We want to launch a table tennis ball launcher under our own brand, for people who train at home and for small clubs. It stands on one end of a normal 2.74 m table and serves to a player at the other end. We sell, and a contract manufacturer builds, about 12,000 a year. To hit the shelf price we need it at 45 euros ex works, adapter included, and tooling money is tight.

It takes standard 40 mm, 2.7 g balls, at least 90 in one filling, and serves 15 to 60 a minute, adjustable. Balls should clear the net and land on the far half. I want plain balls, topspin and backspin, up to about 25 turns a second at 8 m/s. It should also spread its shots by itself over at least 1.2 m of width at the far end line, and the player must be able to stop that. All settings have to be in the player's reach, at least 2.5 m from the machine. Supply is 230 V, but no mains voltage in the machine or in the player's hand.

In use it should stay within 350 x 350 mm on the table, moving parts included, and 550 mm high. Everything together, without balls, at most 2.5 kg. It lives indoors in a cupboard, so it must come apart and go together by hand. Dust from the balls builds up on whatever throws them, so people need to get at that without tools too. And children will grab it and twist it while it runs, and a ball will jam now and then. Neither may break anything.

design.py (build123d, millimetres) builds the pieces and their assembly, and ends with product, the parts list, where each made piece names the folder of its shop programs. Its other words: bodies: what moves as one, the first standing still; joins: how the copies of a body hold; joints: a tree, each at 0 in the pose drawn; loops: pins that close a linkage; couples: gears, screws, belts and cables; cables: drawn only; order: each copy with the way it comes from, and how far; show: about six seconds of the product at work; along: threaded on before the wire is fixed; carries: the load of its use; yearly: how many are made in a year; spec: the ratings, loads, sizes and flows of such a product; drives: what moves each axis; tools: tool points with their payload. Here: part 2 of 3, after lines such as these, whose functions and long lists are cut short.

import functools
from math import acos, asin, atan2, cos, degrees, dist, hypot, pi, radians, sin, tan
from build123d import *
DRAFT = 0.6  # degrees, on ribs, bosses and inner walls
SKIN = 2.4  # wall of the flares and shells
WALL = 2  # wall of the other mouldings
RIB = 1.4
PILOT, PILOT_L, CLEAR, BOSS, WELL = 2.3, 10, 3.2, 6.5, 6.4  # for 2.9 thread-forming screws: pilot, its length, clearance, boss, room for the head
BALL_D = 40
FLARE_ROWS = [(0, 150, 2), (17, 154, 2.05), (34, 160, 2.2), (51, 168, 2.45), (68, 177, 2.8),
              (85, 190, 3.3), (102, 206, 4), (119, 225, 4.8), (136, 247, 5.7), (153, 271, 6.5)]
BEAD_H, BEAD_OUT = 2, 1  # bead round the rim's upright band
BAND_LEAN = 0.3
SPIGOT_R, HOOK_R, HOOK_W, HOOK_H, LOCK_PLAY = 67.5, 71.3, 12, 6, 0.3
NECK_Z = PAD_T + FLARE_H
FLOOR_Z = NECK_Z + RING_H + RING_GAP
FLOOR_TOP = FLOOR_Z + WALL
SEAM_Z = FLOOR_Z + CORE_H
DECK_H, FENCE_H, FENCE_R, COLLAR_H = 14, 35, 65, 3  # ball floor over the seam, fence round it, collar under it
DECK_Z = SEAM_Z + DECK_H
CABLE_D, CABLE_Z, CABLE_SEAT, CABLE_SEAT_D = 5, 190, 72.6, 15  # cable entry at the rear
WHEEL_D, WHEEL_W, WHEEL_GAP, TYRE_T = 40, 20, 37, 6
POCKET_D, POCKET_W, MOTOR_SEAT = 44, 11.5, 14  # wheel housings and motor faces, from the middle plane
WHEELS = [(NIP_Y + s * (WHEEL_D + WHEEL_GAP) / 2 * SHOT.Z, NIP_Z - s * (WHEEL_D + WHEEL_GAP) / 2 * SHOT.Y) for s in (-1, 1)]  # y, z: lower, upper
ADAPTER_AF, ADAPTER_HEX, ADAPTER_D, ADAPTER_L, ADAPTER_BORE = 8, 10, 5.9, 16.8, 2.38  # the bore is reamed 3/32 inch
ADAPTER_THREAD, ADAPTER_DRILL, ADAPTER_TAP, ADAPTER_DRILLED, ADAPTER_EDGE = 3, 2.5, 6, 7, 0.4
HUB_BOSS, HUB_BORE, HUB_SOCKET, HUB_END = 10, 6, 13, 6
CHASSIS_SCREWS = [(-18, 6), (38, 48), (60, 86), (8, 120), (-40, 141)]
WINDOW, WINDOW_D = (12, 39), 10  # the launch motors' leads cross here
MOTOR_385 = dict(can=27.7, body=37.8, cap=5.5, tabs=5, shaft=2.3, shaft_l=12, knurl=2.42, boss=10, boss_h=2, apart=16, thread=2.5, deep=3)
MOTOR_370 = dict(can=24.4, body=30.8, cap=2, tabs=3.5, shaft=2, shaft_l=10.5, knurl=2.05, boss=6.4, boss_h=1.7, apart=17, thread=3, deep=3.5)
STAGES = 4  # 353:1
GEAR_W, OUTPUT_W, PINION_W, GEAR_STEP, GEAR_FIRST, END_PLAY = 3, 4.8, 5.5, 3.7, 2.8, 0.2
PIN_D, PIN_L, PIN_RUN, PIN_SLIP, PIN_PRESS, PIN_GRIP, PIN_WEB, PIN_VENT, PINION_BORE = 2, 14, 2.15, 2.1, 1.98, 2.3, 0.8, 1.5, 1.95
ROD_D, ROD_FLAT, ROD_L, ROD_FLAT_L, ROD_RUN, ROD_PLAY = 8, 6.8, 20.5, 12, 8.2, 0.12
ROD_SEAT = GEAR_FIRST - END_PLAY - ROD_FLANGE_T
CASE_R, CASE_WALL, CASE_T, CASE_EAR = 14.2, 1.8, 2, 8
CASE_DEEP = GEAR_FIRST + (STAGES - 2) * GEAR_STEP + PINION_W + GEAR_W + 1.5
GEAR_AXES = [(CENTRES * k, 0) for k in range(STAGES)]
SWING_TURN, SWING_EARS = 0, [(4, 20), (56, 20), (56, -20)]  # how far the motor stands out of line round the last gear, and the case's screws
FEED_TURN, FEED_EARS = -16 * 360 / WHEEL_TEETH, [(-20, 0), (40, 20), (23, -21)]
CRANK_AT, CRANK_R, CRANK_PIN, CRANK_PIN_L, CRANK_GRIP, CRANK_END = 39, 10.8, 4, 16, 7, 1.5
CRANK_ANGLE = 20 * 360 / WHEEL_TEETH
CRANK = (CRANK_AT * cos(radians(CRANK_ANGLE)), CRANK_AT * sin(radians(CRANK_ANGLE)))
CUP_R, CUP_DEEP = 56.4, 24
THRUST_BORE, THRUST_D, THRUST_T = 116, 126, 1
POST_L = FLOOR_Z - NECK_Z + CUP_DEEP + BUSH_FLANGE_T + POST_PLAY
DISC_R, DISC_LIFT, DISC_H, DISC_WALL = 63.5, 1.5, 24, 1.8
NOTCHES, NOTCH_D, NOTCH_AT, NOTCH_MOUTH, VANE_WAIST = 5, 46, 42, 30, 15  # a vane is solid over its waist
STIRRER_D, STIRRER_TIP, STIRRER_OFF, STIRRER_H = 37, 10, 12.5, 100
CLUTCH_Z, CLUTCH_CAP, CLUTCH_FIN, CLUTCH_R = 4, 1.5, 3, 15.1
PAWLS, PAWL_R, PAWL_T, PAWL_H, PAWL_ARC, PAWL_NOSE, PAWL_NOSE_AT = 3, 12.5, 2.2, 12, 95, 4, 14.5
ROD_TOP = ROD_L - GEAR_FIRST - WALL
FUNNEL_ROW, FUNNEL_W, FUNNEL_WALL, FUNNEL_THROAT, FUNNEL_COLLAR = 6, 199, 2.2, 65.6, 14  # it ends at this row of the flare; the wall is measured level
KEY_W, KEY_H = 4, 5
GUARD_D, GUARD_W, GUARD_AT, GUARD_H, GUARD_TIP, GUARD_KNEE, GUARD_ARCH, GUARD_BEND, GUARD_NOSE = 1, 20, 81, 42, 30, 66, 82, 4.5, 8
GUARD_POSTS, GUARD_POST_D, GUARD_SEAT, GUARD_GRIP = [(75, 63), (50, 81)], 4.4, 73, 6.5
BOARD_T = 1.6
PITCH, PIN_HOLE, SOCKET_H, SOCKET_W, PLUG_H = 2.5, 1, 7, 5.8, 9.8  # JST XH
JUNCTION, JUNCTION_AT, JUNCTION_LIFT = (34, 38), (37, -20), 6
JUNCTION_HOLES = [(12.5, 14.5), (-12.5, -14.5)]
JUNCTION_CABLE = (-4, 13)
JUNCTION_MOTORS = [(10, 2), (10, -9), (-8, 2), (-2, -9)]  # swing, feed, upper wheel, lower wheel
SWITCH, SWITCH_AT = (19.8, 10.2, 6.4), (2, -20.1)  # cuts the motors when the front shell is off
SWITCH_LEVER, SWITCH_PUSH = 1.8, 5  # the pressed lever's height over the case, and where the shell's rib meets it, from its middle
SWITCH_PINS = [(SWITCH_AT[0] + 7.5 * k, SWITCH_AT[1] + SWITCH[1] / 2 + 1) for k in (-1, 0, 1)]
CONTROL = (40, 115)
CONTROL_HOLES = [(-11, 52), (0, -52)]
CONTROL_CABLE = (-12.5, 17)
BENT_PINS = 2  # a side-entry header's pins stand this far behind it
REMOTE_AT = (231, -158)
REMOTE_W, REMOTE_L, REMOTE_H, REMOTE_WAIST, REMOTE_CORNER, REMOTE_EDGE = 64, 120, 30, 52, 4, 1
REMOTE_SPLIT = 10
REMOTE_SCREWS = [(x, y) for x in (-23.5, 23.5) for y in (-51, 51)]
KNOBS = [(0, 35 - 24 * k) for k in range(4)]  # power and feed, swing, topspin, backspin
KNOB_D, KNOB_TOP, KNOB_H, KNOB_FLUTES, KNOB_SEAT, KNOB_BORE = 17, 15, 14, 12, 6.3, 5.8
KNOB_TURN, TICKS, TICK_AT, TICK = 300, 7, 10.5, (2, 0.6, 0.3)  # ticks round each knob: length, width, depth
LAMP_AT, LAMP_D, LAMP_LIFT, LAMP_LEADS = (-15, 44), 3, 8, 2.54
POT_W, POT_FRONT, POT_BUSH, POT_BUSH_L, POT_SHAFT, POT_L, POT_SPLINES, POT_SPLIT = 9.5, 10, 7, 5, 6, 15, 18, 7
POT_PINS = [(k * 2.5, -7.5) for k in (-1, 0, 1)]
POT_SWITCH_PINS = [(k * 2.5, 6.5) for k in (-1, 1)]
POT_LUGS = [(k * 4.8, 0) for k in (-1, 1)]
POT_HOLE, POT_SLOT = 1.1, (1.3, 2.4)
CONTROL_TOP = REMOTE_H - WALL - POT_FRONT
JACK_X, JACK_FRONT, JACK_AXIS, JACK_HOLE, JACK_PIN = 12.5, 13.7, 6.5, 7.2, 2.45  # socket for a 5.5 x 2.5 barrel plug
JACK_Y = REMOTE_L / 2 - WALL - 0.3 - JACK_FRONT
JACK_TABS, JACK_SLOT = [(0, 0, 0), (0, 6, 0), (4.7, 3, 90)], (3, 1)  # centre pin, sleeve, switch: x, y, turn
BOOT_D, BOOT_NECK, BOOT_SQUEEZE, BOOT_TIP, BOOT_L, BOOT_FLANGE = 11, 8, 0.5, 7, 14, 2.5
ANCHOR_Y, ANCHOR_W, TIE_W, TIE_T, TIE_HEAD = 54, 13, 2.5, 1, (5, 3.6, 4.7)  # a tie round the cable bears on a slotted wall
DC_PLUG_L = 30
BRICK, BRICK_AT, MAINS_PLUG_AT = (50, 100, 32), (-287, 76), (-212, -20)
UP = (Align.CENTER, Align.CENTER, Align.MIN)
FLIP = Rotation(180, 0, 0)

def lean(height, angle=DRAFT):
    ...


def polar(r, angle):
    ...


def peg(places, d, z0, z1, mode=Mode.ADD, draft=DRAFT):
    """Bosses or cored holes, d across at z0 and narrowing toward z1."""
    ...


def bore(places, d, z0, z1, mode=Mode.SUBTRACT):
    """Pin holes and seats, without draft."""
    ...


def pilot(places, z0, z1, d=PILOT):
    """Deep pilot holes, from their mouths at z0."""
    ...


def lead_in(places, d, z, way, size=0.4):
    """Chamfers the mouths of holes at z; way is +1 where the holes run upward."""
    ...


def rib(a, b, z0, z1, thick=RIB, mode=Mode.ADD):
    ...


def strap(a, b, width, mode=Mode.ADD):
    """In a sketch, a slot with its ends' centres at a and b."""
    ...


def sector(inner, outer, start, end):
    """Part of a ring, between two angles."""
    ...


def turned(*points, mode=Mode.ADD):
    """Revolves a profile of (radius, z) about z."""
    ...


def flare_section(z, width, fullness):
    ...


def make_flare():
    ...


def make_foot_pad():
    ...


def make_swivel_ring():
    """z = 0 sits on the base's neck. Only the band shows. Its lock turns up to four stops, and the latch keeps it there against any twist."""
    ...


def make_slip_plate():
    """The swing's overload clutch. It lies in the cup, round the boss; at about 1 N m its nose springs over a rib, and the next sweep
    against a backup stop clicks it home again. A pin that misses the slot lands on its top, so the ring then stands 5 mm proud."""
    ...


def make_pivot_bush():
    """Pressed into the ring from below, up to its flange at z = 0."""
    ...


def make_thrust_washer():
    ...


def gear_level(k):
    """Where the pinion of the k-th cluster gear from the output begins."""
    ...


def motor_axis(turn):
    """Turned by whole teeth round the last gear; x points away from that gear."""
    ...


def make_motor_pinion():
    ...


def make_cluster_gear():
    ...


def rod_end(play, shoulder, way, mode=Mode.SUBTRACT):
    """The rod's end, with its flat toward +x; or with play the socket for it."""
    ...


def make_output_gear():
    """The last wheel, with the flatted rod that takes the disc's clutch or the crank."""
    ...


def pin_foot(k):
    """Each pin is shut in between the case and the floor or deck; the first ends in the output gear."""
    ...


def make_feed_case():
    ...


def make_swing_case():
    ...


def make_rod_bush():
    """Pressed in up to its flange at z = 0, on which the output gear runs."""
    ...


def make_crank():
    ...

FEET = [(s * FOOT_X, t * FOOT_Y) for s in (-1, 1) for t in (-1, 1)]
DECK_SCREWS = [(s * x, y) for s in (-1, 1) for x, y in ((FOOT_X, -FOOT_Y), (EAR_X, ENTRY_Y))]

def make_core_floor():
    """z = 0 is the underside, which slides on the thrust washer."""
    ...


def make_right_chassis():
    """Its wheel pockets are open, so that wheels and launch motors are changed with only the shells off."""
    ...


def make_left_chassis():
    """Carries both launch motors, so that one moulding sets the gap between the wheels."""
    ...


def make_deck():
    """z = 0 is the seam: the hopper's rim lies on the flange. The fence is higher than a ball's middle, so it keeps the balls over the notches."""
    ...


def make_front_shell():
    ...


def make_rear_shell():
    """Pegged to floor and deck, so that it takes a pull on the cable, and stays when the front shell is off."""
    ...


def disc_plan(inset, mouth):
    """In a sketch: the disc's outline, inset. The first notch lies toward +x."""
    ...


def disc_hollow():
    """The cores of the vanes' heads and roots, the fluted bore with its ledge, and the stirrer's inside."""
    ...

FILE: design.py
def make_feed_disc():
    """z = 0 is the deck. It lies on the clutch and turns anticlockwise, seen from above. Each notch takes one ball round to the entry hole,
    and the leaning cone in the middle stirs the heap, so that no arch stands."""
    tip = polar(STIRRER_OFF, 180 / NOTCHES)
    with BuildPart() as disc:
        with BuildSketch(Plane.XY.offset(DISC_LIFT)) as plan:
            disc_plan(0, NOTCH_MOUTH)
        extrude(plan.sketch, amount=DISC_H - DISC_LIFT, taper=DRAFT)
        with BuildSketch(Plane.XY.offset(DISC_H)) as foot:
            Circle(STIRRER_D / 2)
        with BuildSketch(Plane.XY.offset(STIRRER_H)) as head:
            with Locations(tip):
                Circle(STIRRER_TIP / 2)
        loft([foot.sketch, head.sketch])
        with Locations((*tip, STIRRER_H)):
            Sphere(STIRRER_TIP / 2, arc_size1=0, align=UP)
        add(disc_hollow(), mode=Mode.SUBTRACT)
    return disc.part


def make_disc_clutch():
    """z = 0 is the deck. Screwed on the flatted rod. Three fins carry the disc, and three trailing pawls drive it by its flutes.
    At about 0.35 N m they spring in and click on; each click lets the disc drop back a little, which frees a pinched ball."""
    with BuildPart() as clutch:
        peg([(0, 0)], ROD_D + 2 * WALL + 0.4, CLUTCH_Z, ROD_TOP + CLUTCH_CAP)
        with BuildSketch(Plane.XY.offset(CLUTCH_Z)) as pawls:
            with PolarLocations(0, PAWLS):
                add(sector(PAWL_R - PAWL_T / 2, PAWL_R + PAWL_T / 2, -PAWL_ARC, 0))
        extrude(pawls.sketch, amount=PAWL_H, taper=DRAFT)
        for k in range(PAWLS):
            rib(polar(ROD_D / 2 + 1, k * 360 / PAWLS), polar(CLUTCH_R, k * 360 / PAWLS), CLUTCH_Z, DISC_H - WALL, CLUTCH_FIN)
            peg([polar(PAWL_NOSE_AT, k * 360 / PAWLS - PAWL_ARC)], PAWL_NOSE, CLUTCH_Z, CLUTCH_Z + PAWL_H)
        rod_end(ROD_PLAY, ROD_TOP - ROD_FLAT_L, 1)
        lead_in([(0, 0)], ROD_D - 0.1, CLUTCH_Z, 1)
        bore([(0, 0)], CLEAR, ROD_TOP, ROD_TOP + CLUTCH_CAP)
    return clutch.part


def funnel_cone(out):
    """From the round throat to the hopper's squared wall; out is the distance from the inner face."""
    z, width, full = FLARE_ROWS[FUNNEL_ROW]
    with BuildPart() as cone:
        loft([flare_section(FENCE_H, 2 * (FUNNEL_THROAT + out), 2), flare_section(z - DECK_H, FUNNEL_W + 2 * (out - FUNNEL_WALL), full)], ruled=True)
    return cone.part


def funnel_collar():
    """Fits over the fence, with a key for its slot."""
    inner, foot = SPIGOT_R - lean(DECK_H + FENCE_H) + 0.2, FENCE_H - FUNNEL_COLLAR
    mouth = inner + lean(FUNNEL_COLLAR)
    with BuildPart() as collar:
        turned((inner, FENCE_H), (mouth, foot + 1), (mouth + 0.6, foot), (inner + WALL - 0.2, foot), (inner + WALL, FENCE_H + 3), (inner + WALL - 0.5, FENCE_H + 3))
        rib((0, -FUNNEL_THROAT - 0.1), (0, -inner - 0.5), FENCE_H, FENCE_H - KEY_H, KEY_W)
    return collar.part


def guard_posts():
    with BuildPart() as posts:
        bore(GUARD_POSTS, GUARD_POST_D, GUARD_SEAT - GUARD_GRIP - 1.5, GUARD_SEAT, Mode.ADD)
    return posts.part


def guard_holes():
    with BuildPart() as holes:
        bore(GUARD_POSTS, GUARD_D + 0.1, GUARD_SEAT - GUARD_GRIP, GUARD_SEAT, Mode.ADD)
        peg(GUARD_POSTS, GUARD_D + 0.7, GUARD_SEAT, GUARD_SEAT - 0.4, draft=45)
    return holes.part


def make_funnel():
    """z = 0 is the deck. It lies on the fence and closes the gutter between fence and hopper, where the balls would stand in a ring."""
    with BuildPart() as funnel:
        add(funnel_cone(FUNNEL_WALL))
        add(funnel_collar())
        add(funnel_cone(0), mode=Mode.SUBTRACT)
        add(guard_posts())
        add(guard_holes(), mode=Mode.SUBTRACT)
    return funnel.part


def guard_corners():
    """The wire's ends and corners from post to post, and the corners' radii."""
    sides = [[Vector(*post, GUARD_SEAT - GUARD_GRIP), Vector(*post, GUARD_ARCH), *(Vector(r, s * GUARD_W / 2, GUARD_H).rotate(Axis.Z, GUARD_AT) for r in (GUARD_KNEE, GUARD_TIP))]
             for post, s in zip(GUARD_POSTS, (-1, 1))]
    radii = [GUARD_BEND, GUARD_BEND, GUARD_NOSE]
    return sides[0] + sides[1][::-1], radii + radii[::-1]


def make_guard():
    """z = 0 is the deck. A soft hairpin over the entry hole: the ball in the notch passes under it, and the others are held back.
    Its long legs slant against the balls' way, so it gives and turns aside a ball that is only half in."""
    corners, radii = guard_corners()
    with BuildPart() as guard:
        with BuildLine() as path:
            FilletPolyline(*corners, radius=radii)
        with BuildSketch(Plane(corners[0])):
            Circle(GUARD_D / 2)
        sweep(path=path.wire())
    return guard.part


def make_shaft_adapter():
    """Pressed on the knurled spindle until its end, z = 0, stands 1 mm off the motor's boss; its hexagon drives the hub."""
    with BuildPart() as adapter:
        bore([(0, 0)], ADAPTER_D, ADAPTER_HEX, ADAPTER_L, Mode.ADD)
        chamfer(adapter.edges().group_by(Axis.Z)[-1], ADAPTER_EDGE)
        with BuildSketch():
            RegularPolygon(ADAPTER_AF / 2, 6, major_radius=False)
        extrude(amount=ADAPTER_HEX)
        bore([(0, 0)], ADAPTER_BORE, 0, ADAPTER_L)
        bore([(0, 0)], ADAPTER_DRILL, ADAPTER_L - ADAPTER_DRILLED, ADAPTER_L)
        bore([(0, 0)], ADAPTER_THREAD, ADAPTER_L - ADAPTER_TAP, ADAPTER_L)
        lead_in([(0, 0)], ADAPTER_BORE, 0, 1, ADAPTER_EDGE)
    return adapter.part


def rim_face():
    """The hub's rim under the tyre, drafted both ways from the middle."""
    r, w = WHEEL_D / 2 - TYRE_T, WHEEL_W / 2
    return [(r - lean(w), -w), (r, 0), (r - lean(w), w)]


def make_wheel_hub():
    inner, w = WHEEL_D / 2 - TYRE_T - WALL, WHEEL_W / 2
    with BuildPart() as hub:
        turned(*rim_face(), (inner + lean(w), w), (inner, WALL / 2), (0, WALL / 2), (0, -WALL / 2), (inner, -WALL / 2), (inner + lean(w), -w))
        peg([(0, 0)], HUB_BOSS, WALL / 2, HUB_END)
        peg([(0, 0)], HUB_SOCKET, -WALL / 2, -HUB_END)
        with BuildSketch(Plane.XY.offset(-HUB_END)):
            RegularPolygon(ADAPTER_AF / 2 + 0.15, 6, major_radius=False)
        extrude(amount=HUB_END - WALL / 2, taper=DRAFT, mode=Mode.SUBTRACT)
        bore([(0, 0)], HUB_BORE, -HUB_END, HUB_END)
        lead_in([(0, 0)], HUB_BORE, -WALL / 2, 1, 0.5)
    return hub.part


def make_tyre():
    """Skinned polyurethane foam: it gives 1.4 of its 6 mm to the ball, at about 8 N."""
    r, w = WHEEL_D / 2, WHEEL_W / 2
    with BuildPart() as tyre:
        turned(*rim_face(), (r - 0.6, w), (r, w - 0.6), (r, 0.6 - w), (r - 0.6, -w))
    return tyre.part


# ---------------------------------------------------------------- remote

def remote_section(z, inset):
    """The waisted outline."""
    sag = (REMOTE_W - REMOTE_WAIST) / 2 + 0.6
    hollow = (REMOTE_L ** 2 / 4 + sag ** 2) / (2 * sag)
    with BuildSketch(Plane.XY.offset(z)) as section:
        Rectangle(2 * REMOTE_W, REMOTE_L - 2 * inset)
        with Locations(*[(s * (REMOTE_WAIST / 2 + hollow), 0) for s in (-1, 1)]):
            Circle(hollow + inset, mode=Mode.SUBTRACT)
        fillet(section.vertices(), REMOTE_CORNER - inset)
    return section.sketch


def remote_body(*levels):
    with BuildPart() as body:
        loft([remote_section(*level) for level in levels], ruled=True)
    return body.part


def remote_entries():
    """Holes for the cable's boot and the barrel plug, half in each shell."""
    with BuildPart() as entries:
        with Locations(Location((0, REMOTE_L / 2, REMOTE_SPLIT), (-90, 0, 0))):
            bore([(0, 0)], BOOT_NECK, -WALL - 0.5, 1, Mode.ADD)
            bore([(JACK_X, 0)], JACK_HOLE, -WALL - 0.5, 1, Mode.ADD)
    return entries.part


def make_remote_top():
    slope, panel = lean(REMOTE_H - REMOTE_SPLIT, 1), REMOTE_H - WALL
    with BuildPart() as top:
        add(remote_body((REMOTE_SPLIT, 0), (REMOTE_H - REMOTE_EDGE, slope), (REMOTE_H, slope + REMOTE_EDGE)))
        add(remote_body((REMOTE_SPLIT, WALL), (panel, WALL + slope)), mode=Mode.SUBTRACT)
        add(remote_body((REMOTE_SPLIT, 0.95), (REMOTE_SPLIT + 1.7, 1)), mode=Mode.SUBTRACT)  # rebate
        peg(REMOTE_SCREWS, BOSS, panel, REMOTE_SPLIT)
        for x, y in REMOTE_SCREWS:
            rib((x, y), (x, y / abs(y) * (REMOTE_L / 2 - 1.5)), panel, REMOTE_SPLIT + 3)
        peg(CONTROL_HOLES, BOSS, panel, CONTROL_TOP)
        pilot(REMOTE_SCREWS, REMOTE_SPLIT, panel)
        pilot(CONTROL_HOLES, CONTROL_TOP, panel)
        bore(KNOBS, POT_BUSH + 0.3, panel, REMOTE_H)
        bore([LAMP_AT], LAMP_D + 0.2, panel, REMOTE_H)
        with Locations(*[(*at, REMOTE_H) for at in KNOBS]):
            with PolarLocations(TICK_AT, TICKS, 90 - KNOB_TURN / 2, KNOB_TURN, endpoint=True):
                Box(*TICK, align=(Align.CENTER, Align.CENTER, Align.MAX), mode=Mode.SUBTRACT)
        add(remote_entries(), mode=Mode.SUBTRACT)
    return top.part


def make_remote_bottom():
    slope = lean(REMOTE_SPLIT, 1)
    with BuildPart() as wells:
        peg(REMOTE_SCREWS, WELL + 3.4, WALL, REMOTE_SPLIT)
        for x, y in REMOTE_SCREWS:
            rib((x, y), (2 * x, y), WALL, REMOTE_SPLIT, WELL + WALL)
        add(remote_body((WALL, WALL - 0.5), (REMOTE_SPLIT, WALL - 0.5)), mode=Mode.INTERSECT)
    with BuildPart() as bottom:
        add(remote_body((0, slope + REMOTE_EDGE), (REMOTE_EDGE, slope), (REMOTE_SPLIT, 0)))
        add(remote_body((REMOTE_SPLIT, 1.15), (REMOTE_SPLIT + 1.5, 1.2)))  # tongue
        add(remote_body((WALL, WALL + 0.2), (REMOTE_SPLIT + 1.5, WALL)), mode=Mode.SUBTRACT)
        add(wells.part)
        peg(REMOTE_SCREWS, WELL, 0, REMOTE_SPLIT - WALL, Mode.SUBTRACT)
        bore(REMOTE_SCREWS, CLEAR, 0, REMOTE_SPLIT)
        rib((JACK_X, JACK_Y), (JACK_X, REMOTE_L / 2 - 1.5), WALL, CONTROL_TOP - BOARD_T - 11.1)  # backs the power socket
        rib((-(ANCHOR_W + RIB) / 2, ANCHOR_Y), ((ANCHOR_W + RIB) / 2, ANCHOR_Y), WALL, REMOTE_SPLIT + 3, WALL)  # the cable's anchor
        for s in (-1, 1):
            rib((s * ANCHOR_W / 2, ANCHOR_Y), (s * ANCHOR_W / 2, REMOTE_L / 2 - 1.5), WALL, REMOTE_SPLIT)
        with BuildSketch(Plane.XZ.offset(-ANCHOR_Y)) as slot:
            strap((0, REMOTE_SPLIT), (0, REMOTE_H), CABLE_D + 0.2)
        extrude(slot.sketch, amount=WALL / 2, both=True, mode=Mode.SUBTRACT)
        add(remote_entries(), mode=Mode.SUBTRACT)
    return bottom.part


def make_knob():
    """Pushed on a 6 mm splined shaft, whose split end springs in and stops under the top; the pointer is at +x."""
    under, flank = KNOB_H - WALL, degrees(atan2(KNOB_D - KNOB_TOP, 2 * KNOB_H))
    with BuildPart() as knob:
        peg([(0, 0)], KNOB_D, 0, KNOB_H, draft=flank)
        fillet(knob.edges().group_by(Axis.Z)[-1], 0.8)
        with PolarLocations(KNOB_D / 2 + 0.7 - lean(3, flank), KNOB_FLUTES, 180 / KNOB_FLUTES):
            with Locations(Location((0, 0, 3), (0, -flank, 0))):
                Cylinder(1.3, KNOB_H, align=UP, mode=Mode.SUBTRACT)
        peg([(0, 0)], KNOB_D - 3.6, 0, under, Mode.SUBTRACT, draft=flank)
        peg([(0, 0)], POT_SHAFT + 2.8, under, under - KNOB_SEAT)
        bore([(0, 0)], KNOB_BORE, under - KNOB_SEAT, under)
        lead_in([(0, 0)], KNOB_BORE, under - KNOB_SEAT, 1)
        with Locations((KNOB_TOP / 4, 0, KNOB_H)):
            Box(KNOB_TOP / 3, 1, 1, mode=Mode.SUBTRACT)
    return knob.part


def make_cable_boot():
    """Slid on the cable; the remote's halves squeeze its groove onto the sheath. z = 0 is the outside of their wall."""
    r, neck, inside = BOOT_D / 2, (BOOT_NECK + BOOT_SQUEEZE) / 2, -WALL - 0.3
    with BuildPart() as boot:
        turned((CABLE_D / 2, inside - BOOT_FLANGE), (r, inside - BOOT_FLANGE), (r, inside), (neck, inside), (neck, 0), (r, 0), (r, 2), (BOOT_TIP / 2, BOOT_L), (CABLE_D / 2, BOOT_L))
    return boot.part


# ---------------------------------------------------------------- boards

def header_pins(at, ways):
    return [(at[0] + (k - (ways - 1) / 2) * PITCH, at[1]) for k in range(ways)]


def make_junction_board():
    with BuildPart() as board:
        with BuildSketch():
            RectangleRounded(*JUNCTION, 3)
            with Locations(SWITCH_AT):
                Rectangle(SWITCH[0] + 1, SWITCH[1] + 0.6)  # tongue under the switch
        extrude(amount=BOARD_T)
        bore(JUNCTION_HOLES, CLEAR, 0, BOARD_T)
        bore(header_pins(JUNCTION_CABLE, 5) + [pin for at in JUNCTION_MOTORS for pin in header_pins(at, 2)] + SWITCH_PINS, PIN_HOLE, 0, BOARD_T)
    return board.part


def make_control_board():
    with BuildPart() as board:
        with BuildSketch():
            RectangleRounded(*CONTROL, 3)
            with Locations(*[(x + u, y + v) for x, y in KNOBS for u, v in POT_LUGS]):
                SlotOverall(POT_SLOT[1], POT_SLOT[0], rotation=90, mode=Mode.SUBTRACT)
            with Locations(*[Location((JACK_X + x, JACK_Y + y), turn) for x, y, turn in JACK_TABS]):
                SlotOverall(*JACK_SLOT, mode=Mode.SUBTRACT)
        extrude(amount=BOARD_T)
        bore(CONTROL_HOLES, CLEAR, 0, BOARD_T)
        bore([(x + u, y + v) for x, y in KNOBS for u, v in POT_PINS] + [(KNOBS[0][0] + u, KNOBS[0][1] + v) for u, v in POT_SWITCH_PINS], POT_HOLE, 0, BOARD_T)
        bore(header_pins(CONTROL_CABLE, 5) + [(LAMP_AT[0] + s * LAMP_LEADS / 2, LAMP_AT[1]) for s in (-1, 1)], PIN_HOLE, 0, BOARD_T)
    return board.part


# ---------------------------------------------------------------- bought parts

def motor_can(can, body, cap, tabs, shaft, boss, boss_h, apart, thread, deep, **others):
    with BuildPart() as motor:
        bore([(0, 0)], can, cap - body, 0, Mode.ADD)
        fillet(motor.edges().group_by(Axis.Z)[-1], 0.9)
        bore([(0, 0)], can - 1, -body, cap - body, Mode.ADD)  # end cap
        bore([(0, 0)], boss, -body - tabs / 2, boss_h, Mode.ADD)  # bearing bosses
        bore([(0, 0)], shaft + 0.04, -boss_h - 1, boss_h)
        with Locations(*[(s * can / 3, 0, -body - tabs / 2) for s in (-1, 1)]):
            Box(0.4, can / 10, tabs)  # terminals
        bore([(s * apart / 2, 0) for s in (-1, 1)], thread, -deep, 0)
    return motor.part


def motor_spindle(shaft, shaft_l, knurl, boss_h, **others):
    with BuildPart() as spindle:
        bore([(0, 0)], shaft, -boss_h - 0.9, shaft_l, Mode.ADD)
        chamfer(spindle.edges().group_by(Axis.Z)[-1], 0.2)
        bore([(0, 0)], knurl, boss_h + 1, shaft_l - 1, Mode.ADD)
    return spindle.part


def make_launch_motor():
    return motor_can(**MOTOR_385)


def make_launch_spindle():
    return motor_spindle(**MOTOR_385)


def make_gear_motor():
    return motor_can(**MOTOR_370)


def make_gear_spindle():
    return motor_spindle(**MOTOR_370)


def pan_screw(d, length, head, high, point):
    """Cross-recessed pan head; point is the length of the tapered tip."""
    tip = 0.1 * d if point > 1 else d / 2 - point
    with BuildPart() as screw:
        turned((0, -length), (tip, -length), (d / 2, point - length), (d / 2, 0), (head / 2, 0), (head / 2, 0.55 * high), (0.32 * head, high), (0, high))
        with Locations(*[Location((0, 0, high), (0, 0, turn)) for turn in (0, 90)]):
            Box(0.5 * head, 0.12 * head, high, mode=Mode.SUBTRACT)
    return screw.part


def make_screw():
    return pan_screw(2.9, 9.5, 5.5, 2.4, 2.3)


def make_pivot_screw():
    return pan_screw(4.2, 13, 8, 3.5, 3.4)


def make_launch_motor_screw():
    return pan_screw(2.5, 5, 5, 2.1, 0.3)


def make_gear_motor_screw():
    return pan_screw(3, 5, 5.6, 2.4, 0.36)


def make_wheel_screw():
    return pan_screw(3, 6, 5.6, 2.4, 0.36)


def washer(hole, d, thick):
    with BuildPart() as ring:
        Cylinder(d / 2, thick, align=UP)
        bore([(0, 0)], hole, 0, thick)
    return ring.part


def make_wheel_washer():
    return washer(3.2, 7, 0.5)


def make_lock_washer():
    with BuildPart() as ring:
        add(washer(3.1, 6.2, 0.8))
        Box(4, 0.4, 2, align=(Align.MIN, Align.CENTER, Align.CENTER), mode=Mode.SUBTRACT)
    return ring.part


def make_pivot_washer():
    return washer(4.3, 16, 1.2)


def dowel(d, length):
    with BuildPart() as pin:
        Cylinder(d / 2, length, align=UP)
        chamfer(pin.edges().filter_by(GeomType.CIRCLE), d / 10)
    return pin.part


def make_gear_pin():
    return dowel(PIN_D, PIN_L)


def make_crank_pin():
    return dowel(CRANK_PIN, CRANK_PIN_L)


def header(ways, bent=False):
    """JST XH header with its keyway; a bent one lies on the board with its -y side."""
    wide = (ways - 1) * PITCH + 4.9
    with BuildPart() as socket:
        Box(wide, SOCKET_W, SOCKET_H, align=UP)
        with Locations((0, 0, 2)):
            Box(wide - 1.5, SOCKET_W - 1.5, SOCKET_H, align=UP, mode=Mode.SUBTRACT)
        with Locations((0, SOCKET_W / 2, 3)):
            Box(1.6, 2, SOCKET_H, align=UP, mode=Mode.SUBTRACT)
        pins = header_pins((0, 0), ways)
        bore(pins, 0.8, -BENT_PINS if bent else -3.4, SOCKET_H - 0.5, Mode.ADD)
        if bent:
            with Locations(Location((0, 0, -BENT_PINS), (90, 0, 0))):
                bore(pins, 0.8, -0.6, SOCKET_W / 2 + 3.4, Mode.ADD)
    return socket.part


def header_plug(ways):
    with BuildPart() as plug:
        with Locations((0, 0, 2)):
            Box((ways - 1) * PITCH + 3.3, SOCKET_W - 1.6, PLUG_H - 2, align=UP)
        with Locations((0, SOCKET_W / 2 - 0.6, 3.2)):
            Box(1.4, 1, PLUG_H - 3.2, align=UP)  # key
        bore(header_pins((0, 0), ways), 0.76, 2, SOCKET_H)  # the contacts grip the pins
    return plug.part


def make_motor_socket():
    return header(2)


def make_cable_socket():
    return header(5)


def make_remote_socket():
    return header(5, bent=True)


def make_motor_plug():
    return header_plug(2)


def make_cable_plug():
    return header_plug(5)


def make_shell_switch():
    """Snap switch, lying on the board; its lever is drawn as the front shell presses it."""
    long, deep, thick = SWITCH
    pins = [(x - SWITCH_AT[0], y - SWITCH_AT[1]) for x, y in SWITCH_PINS]
    with BuildPart() as switch:
        Box(long, deep, thick, align=UP)
        with Locations((0, -(deep + SWITCH_LEVER) / 2, thick / 2)):
            Box(2, SWITCH_LEVER, 2)  # plunger
        with Locations((0, -deep / 2 - SWITCH_LEVER, thick / 2)):
            Box(16, 0.3, 3.5, align=(Align.CENTER, Align.MIN, Align.CENTER))  # lever
        with Locations(*[(*at, thick / 2) for at in pins]):
            Box(1, 2, 0.8)
        bore(pins, 0.8, -3.4, thick / 2, Mode.ADD)
    return switch.part


def potentiometer(pins):
    with BuildPart() as body:
        with Locations((0, -0.3, 0)):
            Box(POT_W, 10.6, POT_FRONT, align=UP)
        for x, y in pins:
            with Locations((x, y, -3.5)):
                Box(0.8, 0.5, 8.5, align=UP)
            with Locations((x, y / 2, 4.5)):
                Box(0.8, abs(y), 1)
        with Locations(*[(*at, -3.5) for at in POT_LUGS]):
            Box(0.8, 1.8, POT_FRONT + 3.5, align=UP)
        bore([(0, 0)], POT_BUSH, POT_FRONT, POT_FRONT + POT_BUSH_L, Mode.ADD)
        bore([(0, 0)], POT_SHAFT + 0.12, POT_FRONT - 2, POT_FRONT + POT_BUSH_L)
    return body.part


def make_potentiometer():
    return potentiometer(POT_PINS)


def make_switch_potentiometer():
    return potentiometer(POT_PINS + POT_SWITCH_PINS)


def make_potentiometer_shaft():
    with BuildPart() as shaft:
        bore([(0, 0)], POT_SHAFT, POT_FRONT - 1.8, POT_FRONT + POT_L, Mode.ADD)
        chamfer(shaft.edges().group_by(Axis.Z)[-1], 0.5)
        with Locations((0, 0, POT_FRONT + POT_L - POT_SPLIT)):
            Box(1, 2 * POT_SHAFT, POT_SPLIT, align=UP, mode=Mode.SUBTRACT)
            with PolarLocations(POT_SHAFT / 2, POT_SPLINES, 180 / POT_SPLINES):
                Box(0.5, 0.4, POT_SPLIT, align=UP, mode=Mode.SUBTRACT)
    return shaft.part


def make_switch_shaft():
    return make_potentiometer_shaft()


def make_panel_nut():
    with BuildPart() as nut:
        with BuildSketch():
            RegularPolygon(5, 6, major_radius=False)
            Circle(POT_BUSH / 2, mode=Mode.SUBTRACT)
        extrude(amount=2)
    return nut.part


def make_lamp():
    """A 3 mm LED on a spacer."""
    with BuildPart() as lamp:
        bore([(0, 0)], LAMP_D, LAMP_LIFT, LAMP_LIFT + 5.2, Mode.ADD)
        fillet(lamp.edges().group_by(Axis.Z)[-1], 1.4)
        bore([(0, 0)], 4, 0, LAMP_LIFT + 1, Mode.ADD)
        bore([(s * LAMP_LEADS / 2, 0) for s in (-1, 1)], 0.6, -3, 0, Mode.ADD)
    return lamp.part


def make_power_socket():
    """Hangs under the board, whose underside is z = 0; the plug enters from +y."""
    with BuildPart() as socket:
        with Locations((0, JACK_FRONT, 0)):
            Box(9, 14.5, 11, align=(Align.CENTER, Align.MAX, Align.MAX))
        with Locations(Location((0, JACK_FRONT, -JACK_AXIS), (90, 0, 0))):
            bore([(0, 0)], 6.4, 0, 9.5)
            bore([(0, 0)], JACK_PIN, 1, 9.5, Mode.ADD)
        with Locations(*[Location((x, y, 0), (0, 0, turn)) for x, y, turn in JACK_TABS]):
            Box(2.4, 0.5, 7)
    return socket.part


def make_barrel_plug():
    """5.5 x 2.5; z = 0 is its tip."""
    grip = JACK_PIN / 2 - 0.02  # its spring contact
    with BuildPart() as plug:
        turned((grip, 0), (2.75, 0), (2.75, 12), (5, 12), (5, 12 + DC_PLUG_L / 2), (3, 12 + DC_PLUG_L), (0, 12 + DC_PLUG_L), (0, 9), (grip, 9))
    return plug.part


def make_strain_relief():
    """Snap bushing for a hole of 10 x 9 and a cord of 5; its head seats at z = 0."""
    with BuildPart() as bushing:
        turned((CABLE_D / 2, -8.4), (4.1, -8.4), (5.5, -2.1), (4.9, -2.1), (4.9, 0), (CABLE_D / 2, 0))
        Box(20, 8.8, 20, mode=Mode.INTERSECT)
        turned((CABLE_D / 2, 0), (6.5, 0), (6.5, 4.8), (5.7, 5.6), (CABLE_D / 2, 5.6))
        Box(20, 11.4, 20, mode=Mode.INTERSECT)
    return bushing.part


def make_cable_tie():
    """Drawn tight round the cable, which runs along z; the tail is cut off."""
    with BuildPart() as tie:
        Cylinder(CABLE_D / 2 + TIE_T, TIE_W)
        with Locations((0, CABLE_D / 2)):
            Box(*TIE_HEAD, align=(Align.CENTER, Align.MIN, Align.CENTER))
        Cylinder(CABLE_D / 2 - 0.1, TIE_W, mode=Mode.SUBTRACT)
    return tie.part


def make_mains_adapter():
    with BuildPart() as brick:
        Box(*BRICK, align=UP)
        fillet(brick.edges(), 3)
        with Locations(Location((0, BRICK[1] / 2, BRICK[2] / 2), (-90, 0, 0))):
            peg([(0, 0)], 10, 0, 16, draft=7)  # the low-voltage lead's boot
        with Locations(Location((0, -BRICK[1] / 2, BRICK[2] / 2), (90, 0, 0))):
            Box(20, 13, 18, align=UP)  # the mains lead's connector
            peg([(0, 0)], 11, 18, 32, draft=7)
    return brick.part


def make_mains_plug():
    """CEE 7/16; its face is z = 0, and the cord leaves at z = 50."""
    with BuildPart() as plug:
        for z, wide, flat, thick in ((0, 35.3, 26.1, 13.7), (19, 35.3, 26.1, 13.7), (34, 17, 11, 10)):
            with BuildSketch(Plane.XY.offset(z)):
                Polygon((-wide / 2, 0), (-flat / 2, -thick / 2), (flat / 2, -thick / 2), (wide / 2, 0), (flat / 2, thick / 2), (-flat / 2, thick / 2), align=None)
        loft(ruled=True)
        peg([(0, 0)], 9.5, 34, 50, draft=4)
        bore([(-9.3, 0), (9.3, 0)], 4, -19, 0, Mode.ADD)
    return plug.part


def make_ball():
    with BuildPart() as ball:
        Sphere(BALL_D / 2)
    return ball.part


# ---------------------------------------------------------------- places

SWING_TRAIN = Pos(*CRANK, FLOOR_TOP)
FEED_TRAIN = Pos(0, 0, DECK_Z - WALL) * FLIP
TRAINS = {"feed": (FEED_TRAIN, FEED_TURN), "swing": (SWING_TRAIN, SWING_TURN)}
DISC = Location((0, 0, DECK_Z), (0, 0, 90))
CHASSIS = Pos(0, 0, FLOOR_TOP) * Location(Plane.YZ)
WHEEL_AXES = [Location(Plane((0, y, z), x_dir=(0, 0, 1), z_dir=(1, 0, 0))) for y, z in WHEELS]
CRANK_PLACE = SWING_TRAIN * Location((0, 0, GEAR_FIRST - ROD_L - CRANK_END), (0, 0, CRANK_ANGLE))
CRANK_PIN_PLACE = CRANK_PLACE * Pos(CRANK_R, 0, CRANK_GRIP - CRANK_PIN_L)
GEAR_MOTORS = [train * motor_axis(turn) * Pos(0, 0, CASE_DEEP + CASE_T) * FLIP * Rot(0, 0, 90) for train, turn in TRAINS.values()]
LAUNCH_MOTORS = [axis * Pos(0, 0, -MOTOR_SEAT) for axis in WHEEL_AXES]
JUNCTION_TOP = Pos(*JUNCTION_AT, FLOOR_TOP + JUNCTION_LIFT + BOARD_T)
REMOTE = Pos(*REMOTE_AT, 0)
POTS = [REMOTE * Pos(x, y, CONTROL_TOP) for x, y in KNOBS]
REMOTE_HEADER = REMOTE * Pos(CONTROL_CABLE[0], CONTROL_CABLE[1] + BENT_PINS, CONTROL_TOP - BOARD_T - SOCKET_W / 2) * Rot(-90, 0, 0)
REMOTE_END = REMOTE * Location((0, REMOTE_L / 2, REMOTE_SPLIT), (-90, 0, 0))
CABLE_TIE = REMOTE * Location((0, ANCHOR_Y - (WALL + TIE_HEAD[2]) / 2, REMOTE_SPLIT), (-90, 0, 0))
BARREL_PLUG = REMOTE * Location((JACK_X, JACK_Y + JACK_FRONT - 9.5, CONTROL_TOP - BOARD_T - JACK_AXIS), (-90, 0, 0))
CABLE_ENTRY = Location((0, CABLE_SEAT, CABLE_Z), (-90, 0, 0))
MAINS_PLUG = Location((*MAINS_PLUG_AT, 6.85), (90, 0, 0))
PAD_AT = 2 ** (0.5 - 1 / FLARE_ROWS[-1][2]) * (FLARE_ROWS[-1][1] / 2 + BAND_LEAN + (BEAD_OUT - SKIN) / 2)
SCREWS = {
    "feed case": [FEED_TRAIN * Pos(*at, CASE_DEEP + CASE_T) for at in FEED_EARS],
    "swing case": [SWING_TRAIN * Pos(*at, CASE_DEEP + CASE_T) for at in SWING_EARS],
    "crank": [CRANK_PLACE * FLIP],
    "junction": [JUNCTION_TOP * Pos(*at) for at in JUNCTION_HOLES],
    "chassis": [CHASSIS * Pos(*at, WALL) for at in CHASSIS_SCREWS],
    "floor": [Pos(*at, FLOOR_Z) * FLIP for at in FEET],
    "deck": [Pos(*at, DECK_Z - COLLAR_H) for at in DECK_SCREWS],
    "control": [REMOTE * Pos(*at, CONTROL_TOP - BOARD_T) * FLIP for at in CONTROL_HOLES],
    "remote": [REMOTE * Pos(*at, REMOTE_SPLIT - WALL) * FLIP for at in REMOTE_SCREWS],
    "clutch": [DISC * Pos(0, 0, ROD_TOP + CLUTCH_CAP)],
}

# A hopperful of loose balls: one in each notch but that over the entry hole, and the heap, from the lowest up
NOTCH_LAG = degrees(((NOTCH_D - BALL_D) / 2 + lean(BALL_D / 2 - DISC_LIFT)) / NOTCH_AT)
NOTCH_BALLS = [DISC * Pos(*polar(NOTCH_AT, k * 360 / NOTCHES - NOTCH_LAG), BALL_D / 2) for k in range(1, NOTCHES)]

HEAP = [
    (42.2, -40.5, 387.5), (-36.8, -45.2, 387.6), (48, 32.7, 387.8), (-53.5, 18.6, 388.3), (-29.1, 50.3, 388.5), (2.4, -38, 390.9),
    (8.5, 37.1, 392.2), (59.3, -5.1, 394.6), (-62.6, -18, 401.6), (22.3, -67.3, 409.5), (-62.1, 50.2, 411.2), (-17.5, -69.7, 412.7),
    (6.4, 70.8, 413.7), (-63.2, -56.3, 415.6), (45, 60.6, 416.3), (61.1, -60.4, 416.6), (74.2, 22.5, 420), (35.2, 13.5, 420.5),
    (26.5, -26.8, 421.7), (-32.5, 74.9, 422), (-37.3, 5.5, 422.4), (-21.2, -31.1, 422.5), (-76.4, 13.6, 423.1), (-15.3, 38.9, 424.3),
    (62.1, -13.1, 433.7), (-84, -27.4, 434.1), (80.6, 59.2, 434.5), (-45.6, -85.8, 436.2), (-68.8, 81.7, 437.4), (41.4, -87.5, 438.5),
    (88.4, -42.7, 439.9), (30.1, 89, 440.4), (-88.8, 47.2, 440.9), (20.1, 43.4, 442.4), (5.1, -53.3, 442.8), (-83.8, -76.4, 443.4),
    (80.6, -81.7, 444.4), (-6.8, -91.5, 444.5), (-51.2, 34.4, 446.3), (44, -48.1, 450.7), (69, 93.5, 451.5), (-4.8, 73.3, 452),
    (96.6, -5.6, 452.6), (-53.3, -45.1, 452.7), (-36.4, 97.8, 454.6), (-58.9, -3.9, 454.8), (-98.2, 3.5, 455.2), (-4.3, 14.6, 455.8),
    (17, -19.1, 459.8), (77.2, 28.6, 460), (40.1, 13.6, 460.2), (-23, -20.4, 461), (51.4, 59.1, 461.8), (-103.1, -47.4, 463),
    (104.1, 68.6, 465.6), (-60.9, -105.6, 467.4), (60.3, -106.4, 468.4), (-72.9, 106.1, 468.9), (8.6, 106.9, 469.1), (20.3, -107.2, 469.4),
    (-22.6, -64.5, 469.5), (-100.3, -99.6, 471.6), (-37.5, 61.8, 472), (108.5, -77.8, 472.8), (60, -19, 473.2), (109.7, -37.2, 473.4),
    (-77.2, 66.6, 473.9), (-110.5, 44.4, 474.5), (74.7, -56.5, 474.9), (-109.2, 90.6, 476), (97.8, 106.8, 476), (20.7, -67.8, 476.7),
    (-18.7, -112.1, 476.8), (112.6, 21.4, 477.4), (-74.7, 26.8, 477.8), (47, 113.3, 478.4), (4.8, 45.7, 479.3), (-72.6, -66.5, 480.5),
    (-34.4, 22.9, 480.8), (-79.6, -22.4, 483.6), (29.4, 78.9, 488.7), (-25.7, 115.5, 488.9), (73.3, 78.1, 489.4), (-115.9, -6.7, 489.7),
    (-1.6, -37.4, 490.2), (14.5, 6.7, 490.3), (-43.3, -37.7, 490.8), (-117.5, -70.2, 492.6), (41.2, 36.4, 493.1), (78.8, 9, 494.9),
    (-10.1, 79.2, 495.4), (-41.9, -86.4, 496.9), (123.6, 54.2, 497.5), (52.3, -80.5, 497.8), (-52.9, 87.7, 498.3), (37.3, -39.2, 499.3),
]

if __name__ == "__main__":
    flare, pad, screw, ball = make_flare(), make_foot_pad(), make_screw(), make_ball()
    output, cluster, pinion, rod_bush = make_output_gear(), make_cluster_gear(), make_motor_pinion(), make_rod_bush()
    gear_motor, gear_spindle, gear_motor_screw = make_gear_motor(), make_gear_spindle(), make_gear_motor_screw()
    launch_motor, launch_spindle, launch_motor_screw = make_launch_motor(), make_launch_spindle(), make_launch_motor_screw()
    adapter, hub, tyre, wheel_washer, wheel_screw = make_shaft_adapter(), make_wheel_hub(), make_tyre(), make_wheel_washer(), make_wheel_screw()
    gear_pin, lock_washer = make_gear_pin(), make_lock_washer()
    motor_socket, motor_plug, cable_plug = make_motor_socket(), make_motor_plug(), make_cable_plug()
    pot, pot_shaft, nut, knob = make_potentiometer(), make_potentiometer_shaft(), make_panel_nut(), make_knob()
    assembly = Compound(children=[
        Location((0, 0, NECK_Z), (180, 0, 0)) * flare,  # Flare-1
        Location((0, 0, SEAM_Z)) * flare,  # Flare-2
        *[Location((*polar(PAD_AT, a), 0), (0, 0, a)) * pad for a in (45, 135, 225, 315)],  # Foot pad
        Location((0, 0, NECK_Z)) * make_swivel_ring(),  # Swivel ring-1
        Location((0, 0, NECK_Z - CUP_DEEP)) * make_pivot_bush(),  # Pivot bush-1
        Location((0, 0, NECK_Z - CUP_DEEP + WALL), (0, 0, CRANK_ANGLE)) * make_slip_plate(),  # Slip plate-1
        Location((0, 0, FLOOR_Z - THRUST_T)) * make_thrust_washer(),  # Thrust washer-1
        Location((0, 0, FLOOR_Z - POST_L), (180, 0, 0)) * make_pivot_washer(),  # Pivot washer-1
        Location((0, 0, FLOOR_Z - POST_L - 1.2), (180, 0, 0)) * make_pivot_screw(),  # Pivot screw-1
        Location((0, 0, FLOOR_Z)) * make_core_floor(),  # Core floor-1
        Location((0, 0, FLOOR_Z)) * make_front_shell(),  # Front shell-1
        Location((0, 0, FLOOR_Z)) * make_rear_shell(),  # Rear shell-1
        CHASSIS * make_left_chassis(),  # Left chassis-1
        CHASSIS * make_right_chassis(),  # Right chassis-1
        Location((0, 0, SEAM_Z)) * make_deck(),  # Deck-1
        Location((0, 0, DECK_Z)) * make_funnel(),  # Funnel-1
        Location((0, 0, DECK_Z)) * make_guard(),  # Guard-1
        DISC * make_disc_clutch(),  # Disc clutch-1
        DISC * make_feed_disc(),  # Feed disc-1
        FEED_TRAIN * make_feed_case(),  # Feed case-1
        SWING_TRAIN * make_swing_case(),  # Swing case-1
        *[train * Pos(0, 0, ROD_SEAT) * rod_bush for train, turn in TRAINS.values()],  # Rod bush
        FEED_TRAIN * Location((0, 0, GEAR_FIRST), (0, 0, -90)) * output,  # Output gear-1
        SWING_TRAIN * Location((0, 0, GEAR_FIRST), (0, 0, CRANK_ANGLE)) * output,  # Output gear-2
        *[train * Pos(*GEAR_AXES[k], gear_level(k)) * cluster for train, turn in TRAINS.values() for k in range(1, STAGES)],  # Cluster gear
        *[train * motor_axis(turn) * Pos(0, 0, CASE_DEEP - 0.5 - PINION_W) * pinion for train, turn in TRAINS.values()],  # Motor pinion
        *[train * Pos(*GEAR_AXES[k], pin_foot(k)) * gear_pin for train, turn in TRAINS.values() for k in range(STAGES)],  # Gear pin
        *[place * gear_motor for place in GEAR_MOTORS],  # Gear motor
        *[place * gear_spindle for place in GEAR_MOTORS],  # Gear spindle
        *[place * Pos(s * MOTOR_370["apart"] / 2, 0, CASE_T) * gear_motor_screw for place in GEAR_MOTORS for s in (-1, 1)],  # Gear motor screw
        CRANK_PLACE * make_crank(),  # Crank-1
        CRANK_PIN_PLACE * make_crank_pin(),  # Crank pin-1
        *[place * launch_motor for place in LAUNCH_MOTORS],  # Launch motor
        *[place * launch_spindle for place in LAUNCH_MOTORS],  # Launch spindle
        *[axis * Pos(s * MOTOR_385["apart"] / 2, 0, -POCKET_W) * launch_motor_screw for axis in WHEEL_AXES for s in (-1, 1)],  # Launch motor screw
        *[axis * Pos(0, 0, -WALL / 2 - ADAPTER_HEX) * adapter for axis in WHEEL_AXES],  # Shaft adapter
        *[axis * hub for axis in WHEEL_AXES],  # Wheel hub
        *[axis * tyre for axis in WHEEL_AXES],  # Tyre
        *[axis * Pos(0, 0, HUB_END) * wheel_washer for axis in WHEEL_AXES],  # Wheel washer
        *[axis * Pos(0, 0, HUB_END + 0.5) * lock_washer for axis in WHEEL_AXES],  # Lock washer
        *[axis * Pos(0, 0, HUB_END + 0.5 + 0.8) * wheel_screw for axis in WHEEL_AXES],  # Wheel screw
        JUNCTION_TOP * Pos(0, 0, -BOARD_T) * make_junction_board(),  # Junction board-1
        *[JUNCTION_TOP * Pos(*at) * motor_socket for at in JUNCTION_MOTORS],  # Motor socket
        *[JUNCTION_TOP * Pos(*at) * motor_plug for at in JUNCTION_MOTORS],  # Motor plug
        JUNCTION_TOP * Pos(*JUNCTION_CABLE) * make_cable_socket(),  # Cable socket-1
        JUNCTION_TOP * Pos(*SWITCH_AT) * make_shell_switch(),  # Shell switch-1
        JUNCTION_TOP * Pos(*JUNCTION_CABLE) * cable_plug,  # Cable plug-1
        CABLE_ENTRY * make_strain_relief(),  # Strain relief-1
        REMOTE * make_remote_bottom(),  # Remote bottom-1
        REMOTE * make_remote_top(),  # Remote top-1
        REMOTE * Pos(0, 0, CONTROL_TOP - BOARD_T) * make_control_board(),  # Control board-1
        POTS[0] * make_switch_potentiometer(),  # Switch potentiometer-1
        POTS[0] * Rot(0, 0, 90) * make_switch_shaft(),  # Switch shaft-1
        *[place * pot for place in POTS[1:]],  # Potentiometer
        *[place * Rot(0, 0, 90) * pot_shaft for place in POTS[1:]],  # Potentiometer shaft
        *[place * Pos(0, 0, POT_FRONT + WALL) * nut for place in POTS],  # Panel nut
        *[place * Location((0, 0, POT_FRONT + POT_L + WALL - KNOB_H), (0, 0, 90)) * knob for place in POTS],  # Knob
        REMOTE * Pos(*LAMP_AT, CONTROL_TOP) * make_lamp(),  # Lamp-1
        REMOTE * Pos(JACK_X, JACK_Y, CONTROL_TOP - BOARD_T) * make_power_socket(),  # Power socket-1
        REMOTE_HEADER * make_remote_socket(),  # Remote socket-1
        REMOTE_HEADER * cable_plug,  # Cable plug-2
        REMOTE_END * make_cable_boot(),  # Cable boot-1
        CABLE_TIE * make_cable_tie(),  # Cable tie-1
        BARREL_PLUG * make_barrel_plug(),  # Barrel plug-1
        Location((*BRICK_AT, 0)) * make_mains_adapter(),  # Mains adapter-1
        MAINS_PLUG * make_mains_plug(),  # Mains plug-1
        *[place * screw for places in SCREWS.values() for place in places],  # Screw
        *[place * ball for place in NOTCH_BALLS + [Pos(*at) for at in HEAP]],  # Ball
    ])


# ---------------------------------------------------------------- product

def copies(piece, *numbers):
    return [f"{piece}-{n}" for n in numbers]


def screws(group):
    first = sum(len(SCREWS[name]) for name in list(SCREWS)[:list(SCREWS).index(group)])
    return copies("Screw", *range(first + 1, first + 1 + len(SCREWS[group])))


def point(place, *at):
    return [round(v, 2) for v in (place * Pos(*at)).position]


def made(folder, material, finish, **more):
    return {"folder": folder, "material": material, "finish": finish, **more}


def bought(name, material, finish, grams, **more):
    return {"bought": name, "material": material, "finish": finish, "grams": grams, **more}


def patch_screw(d, pitch, length, grams):
    return bought(f"pan head screw M{d}x{length} to ISO 7045, with a nylon locking patch", "steel", "zinc steel", grams,
                  threads=[{"male": True, "d": d, "pitch": pitch, "from": [0, 0, 0], "to": [0, 0, -length]}])


def motor_threads(apart, thread, deep, **others):
    return [{"male": False, "d": thread, "pitch": {2.5: 0.45, 3: 0.5}[thread], "from": [s * apart / 2, 0, 0], "to": [s * apart / 2, 0, -deep]} for s in (-1, 1)]


def hinge(name, on, at, axis=(0, 0, 1), **more):
    return {"name": name, "type": "hinge", "on": on, "moves": name, "at": at, "axis": list(axis), **more}


def put(names, way=None, travel=30, **more):
    return {"put": names if isinstance(names, list) else [names], **({"from": list(way), "travel": travel} if way else {}), **more}


RED, BLACK, NATURAL = "#b3272b plastic", "black plastic", "white plastic"
LAUNCH_MOTOR = "small brushed DC motor 385, 12 V, 9500 rpm, knurled spindle"
GEAR_MOTOR = "small brushed DC motor 370, 12 V, 7000 rpm, 3.5 mN m, knurled spindle"
POT = "PCB potentiometer 9 mm, 10k linear, M7 bush, splined shaft 15"
BUSH_THREAD = [{"male": True, "d": POT_BUSH, "pitch": 0.75, "from": [0, 0, POT_FRONT + 0.5], "to": [0, 0, POT_FRONT + POT_BUSH_L]}]
BALLS = copies("Ball", *range(1, len(NOTCH_BALLS) + len(HEAP) + 1))
KNOB_NAMES = ["feed knob", "swing knob", "topspin knob", "backspin knob"]
KNOB_SHAFTS = ["Switch shaft-1", *copies("Potentiometer shaft", 1, 2, 3)]
POT_BODIES = ["Switch potentiometer-1", *copies("Potentiometer", 1, 2, 3)]
WHEEL_NAMES = ["lower wheel", "upper wheel"]
# Each train from its output to its motor: joint, gear
GEARS = {"feed": [("feed disc", "Output gear-1"), *[(f"feed gear {k}", f"Cluster gear-{k}") for k in (1, 2, 3)], ("feed rotor", "Motor pinion-1")],
         "swing": [("crank", "Output gear-2"), *[(f"swing gear {k}", f"Cluster gear-{k + 3}") for k in (1, 2, 3)], ("swing rotor", "Motor pinion-2")]}
PINS = {"feed": copies("Gear pin", 1, 2, 3, 4), "swing": copies("Gear pin", 5, 6, 7, 8)}
X, Y, Z, LEFT, FRONT, DOWN = (1, 0, 0), (0, 1, 0), (0, 0, 1), (-1, 0, 0), (0, -1, 0), (0, 0, -1)


def gearbox_steps(name, number, into, cover):
    """The case lies with its open side up, which is toward into. Motor, pinion and pins go on it, then the gears from the fastest to the output;
    the rod and the screw bosses lead the floor or deck down onto the pins."""
    out = [-v for v in into]
    return [put(f"{name.title()} case-1"), put([f"Gear motor-{number}", f"Gear spindle-{number}"], out),
            put(copies("Gear motor screw", 2 * number - 1, 2 * number), into), put(f"Motor pinion-{number}", into),
            put(PINS[name], into), *[put(gear, into, 40) for joint, gear in GEARS[name][-2::-1]], put(cover, into, 60), put(screws(f"{name} case"), out)]


def run(body, points, first, last):
    """A cable's way through points, which starts and ends in the given directions."""
    spots = [Vector(*at) for at in points]
    ways = [Vector(*first), *((b - a).normalized() + (c - b).normalized() for a, b, c in zip(spots, spots[1:], spots[2:])), Vector(*last)]
    return [[body, [round(v, 2) for v in at], [round(v, 3) for v in way.normalized()]] for at, way in zip(spots, ways)]


def hank(at, heading, length, width, laps, d):
    """Spare cable laid in figures of eight, from its middle round to its middle."""
    place, out = Location((*at, 0), (0, 0, heading)), []
    for k in range(12 * laps + 1):
        t, lap = k * pi / 6, k / 12
        size, high = 1 - 0.07 * abs(lap - laps / 2), d * (0.6 + 0.7 * (laps - lap) + 0.6 * (1 + cos(t)))
        out.append(point(place, size * length / 2 * sin(t), size * width / 2 * sin(2 * t) + d * 0.6 * sin(2.5 * lap) * sin(t), high))
    return out


def plug_top(at, ways, k):
    return point(JUNCTION_TOP, *header_pins(at, ways)[k], PLUG_H)


def motor_leads():
    """A red and a black lead from each motor's terminals to its plug on the junction board.
    Both launch motors face the same way, so the upper one's leads are crossed: the wheels turn against each other."""
    window_y, window_z = WINDOW[0], FLOOR_TOP + WINDOW[1]
    for k, (s, colour) in enumerate(((-1, "red"), (1, "black"))):
        gear = [point(place, s * MOTOR_370["can"] / 3, 0, -MOTOR_370["body"] - MOTOR_370["tabs"]) for place in GEAR_MOTORS]
        lower, upper = [point(place, side * MOTOR_385["can"] / 3, -MOTOR_385["can"] / 20, -MOTOR_385["body"] - 3.5) for place, side in zip(LAUNCH_MOTORS, (s, -s))]
        swing_plug, feed_plug, upper_plug, lower_plug = [plug_top(at, 2, k) for at in JUNCTION_MOTORS]
        y = window_y - 1.2 * s
        for way in (
            run("swing", [gear[0], (48, gear[0][1] / 2 - 13, 250), (feed_plug[0], feed_plug[1] + 1, 215), feed_plug], DOWN, DOWN),
            run("swing", [gear[1], (40, gear[1][1] - 5, 236), (50 + s, -2, 230), (swing_plug[0], swing_plug[1] + 1, 206), swing_plug], Z, DOWN),
            run("swing", [lower, (-53, -10, window_z + 4 * s), (-35, y - 3, window_z - 1), (-9, y, window_z - 1.2), (7, y, window_z - 1.2), (21 - s, 0, 209),
                          (lower_plug[0] - 1, lower_plug[1] + 6, 203), lower_plug], Y, DOWN),
            run("swing", [upper, (-53 + s, -2 - 2 * s, upper[2] - 8), (-44, y - 2, 243), (-28, y, 217), (-9, y, window_z + 1.2), (7, y, window_z + 1.2), (20 - s, 3, 212),
                          (upper_plug[0] - 1, upper_plug[1] + 4, 204), upper_plug], Y, DOWN),
        ):
            yield {"d": 1.3, "finish": f"{colour} plastic", "through": way}


def cable_cores():
    """The five cores, from the cable's two ends to their plugs."""
    for k, colour in enumerate(("red", "white", "orange", "grey", "purple")):
        (u, v), rise, plug = polar(1.3, 72 * k), 1.4 * (2 - k), plug_top(JUNCTION_CABLE, 5, k)
        yield {"d": 1.3, "finish": f"{colour} plastic", "through": run("swing", [
            point(CABLE_ENTRY, u, v, -6), (10 + u, 57.5, CABLE_Z + 1 + rise), (36, 52, 198 + rise), (55, 28, 204 + rise), (plug[0] + 14, 4, 208 + rise),
            (plug[0] + 3, plug[1] + 2, 202), plug], FRONT, DOWN)}
        yield {"d": 1.3, "finish": f"{colour} plastic", "through": run("base", [
            point(CABLE_TIE, u, v, -4), point(REMOTE, CONTROL_CABLE[0] / 2 + (k - 2) * 1.6, 38, REMOTE_SPLIT + 1), point(REMOTE_HEADER, *header_pins((0, 0), 5)[k], PLUG_H)], FRONT, FRONT)}


CABLES = [
    {"d": CABLE_D, "finish": "black rubber", "through": run("swing", [point(CABLE_ENTRY, 0, 0, -6), point(CABLE_ENTRY, 0, 0, 10)], Y, Y) + run("base", [
        (79, 174, 142), (141, 225, 98), (184, 256, 56), *hank((218, 295), 62, 280, 76, 4, CABLE_D), (250, 325, 4), (300, 335, 3), (345, 290, 3), (350, 170, 3), (290, 40, 3),
        (REMOTE_AT[0] + 4, -35, 3), point(REMOTE_END, 0, 0, BOOT_L + 4), point(REMOTE_END, 0, 0, -4), point(CABLE_TIE, 0, 0, -4)], (0.7, 0.6, -0.45), FRONT)},
    {"d": 3.5, "finish": "black rubber", "through": run("base", [
        (BRICK_AT[0], BRICK_AT[1] + BRICK[1] / 2 + 16, BRICK[2] / 2), (-270, 180, 6), (-220, 190, 2), (-120, 160, 2), (90, 150, 2), (160, 115, 2), (215, 20, 4),
        (REMOTE_AT[0] + JACK_X - 2, -35, 10), point(BARREL_PLUG, 0, 0, 12 + DC_PLUG_L)], Y, FRONT)},
    {"d": 3.6, "finish": "black rubber", "through": run("base", [
        (BRICK_AT[0], BRICK_AT[1] - BRICK[1] / 2 - 32, BRICK[2] / 2), (-291, -45, 16), *hank((-280, -85), -95, 155, 66, 3, 3.6), (-258, -106, 3), (-230, -110, 4),
        point(MAINS_PLUG, 0, 0, 62), point(MAINS_PLUG, 0, 0, 50)], FRONT, Y)},
    *motor_leads(), *cable_cores(),
]

product = {
    "name": "Table tennis ball launcher",
    "yearly": 12000,
    "pieces": {
        "Flare": made("flare", "ABS", RED),
        "Foot pad": made("foot_pad", "rubber NR", "black rubber"),
        "Swivel ring": made("swivel_ring", "ABS", BLACK),
        "Pivot bush": made("pivot_bush", "acetal (POM)", NATURAL),
        "Slip plate": made("slip_plate", "acetal (POM)", NATURAL),
        "Thrust washer": made("thrust_washer", "PET", BLACK),
        "Core floor": made("core_floor", "ABS", BLACK),
        "Front shell": made("front_shell", "ABS", RED),
        "Rear shell": made("rear_shell", "ABS", RED),
        "Left chassis": made("left_chassis", "ABS", "#5e1218 plastic"),
        "Right chassis": made("right_chassis", "ABS", "#5e1218 plastic"),
        "Deck": made("deck", "ABS", RED),
        "Funnel": made("funnel", "ABS", RED),
        "Guard": made("guard", "stainless spring steel 301", "stainless steel", flexible=True),
        "Disc clutch": made("disc_clutch", "acetal (POM)", NATURAL),
        "Feed disc": made("feed_disc", "PP", BLACK),
        "Feed case": made("feed_case", "ABS", BLACK),
        "Swing case": made("swing_case", "ABS", BLACK),
        "Output gear": made("output_gear", "acetal (POM)", NATURAL),
        "Cluster gear": made("cluster_gear", "acetal (POM)", NATURAL),
        "Motor pinion": made("motor_pinion", "acetal (POM)", NATURAL),
        "Rod bush": made("rod_bush", "PA6", NATURAL),
        "Crank": made("crank", "acetal (POM)", NATURAL),
        "Shaft adapter": made("shaft_adapter", "brass C360", "brass"),
        "Wheel hub": made("wheel_hub", "PA6-GF30", BLACK),
        "Tyre": made("tyre", "foam", "dark grey rubber"),
        "Junction board": made("junction_board", "FR4", "green"),
        "Control board": made("control_board", "FR4", "green"),
        "Remote top": made("remote_top", "ABS", BLACK),
        "Remote bottom": made("remote_bottom", "ABS", BLACK),
        "Knob": made("knob", "ABS", BLACK),
        "Cable boot": made("cable_boot", "TPE", "black rubber"),
        "Launch motor": bought(LAUNCH_MOTOR, "steel", "zinc steel", 75.2, threads=motor_threads(**MOTOR_385)),
        "Launch spindle": bought(LAUNCH_MOTOR, "steel", "steel", 0.5),
        "Gear motor": bought(GEAR_MOTOR, "steel", "zinc steel", 51, threads=motor_threads(**MOTOR_370)),
        "Gear spindle": bought(GEAR_MOTOR, "steel", "steel", 0.3),
        "Screw": {"bought": "TAPPING 2.9x9.5"},
        "Pivot screw": {"bought": "TAPPING 4.2x13"},
        "Launch motor screw": patch_screw(2.5, 0.45, 5, 0.4),
        "Gear motor screw": patch_screw(3, 0.5, 5, 0.6),
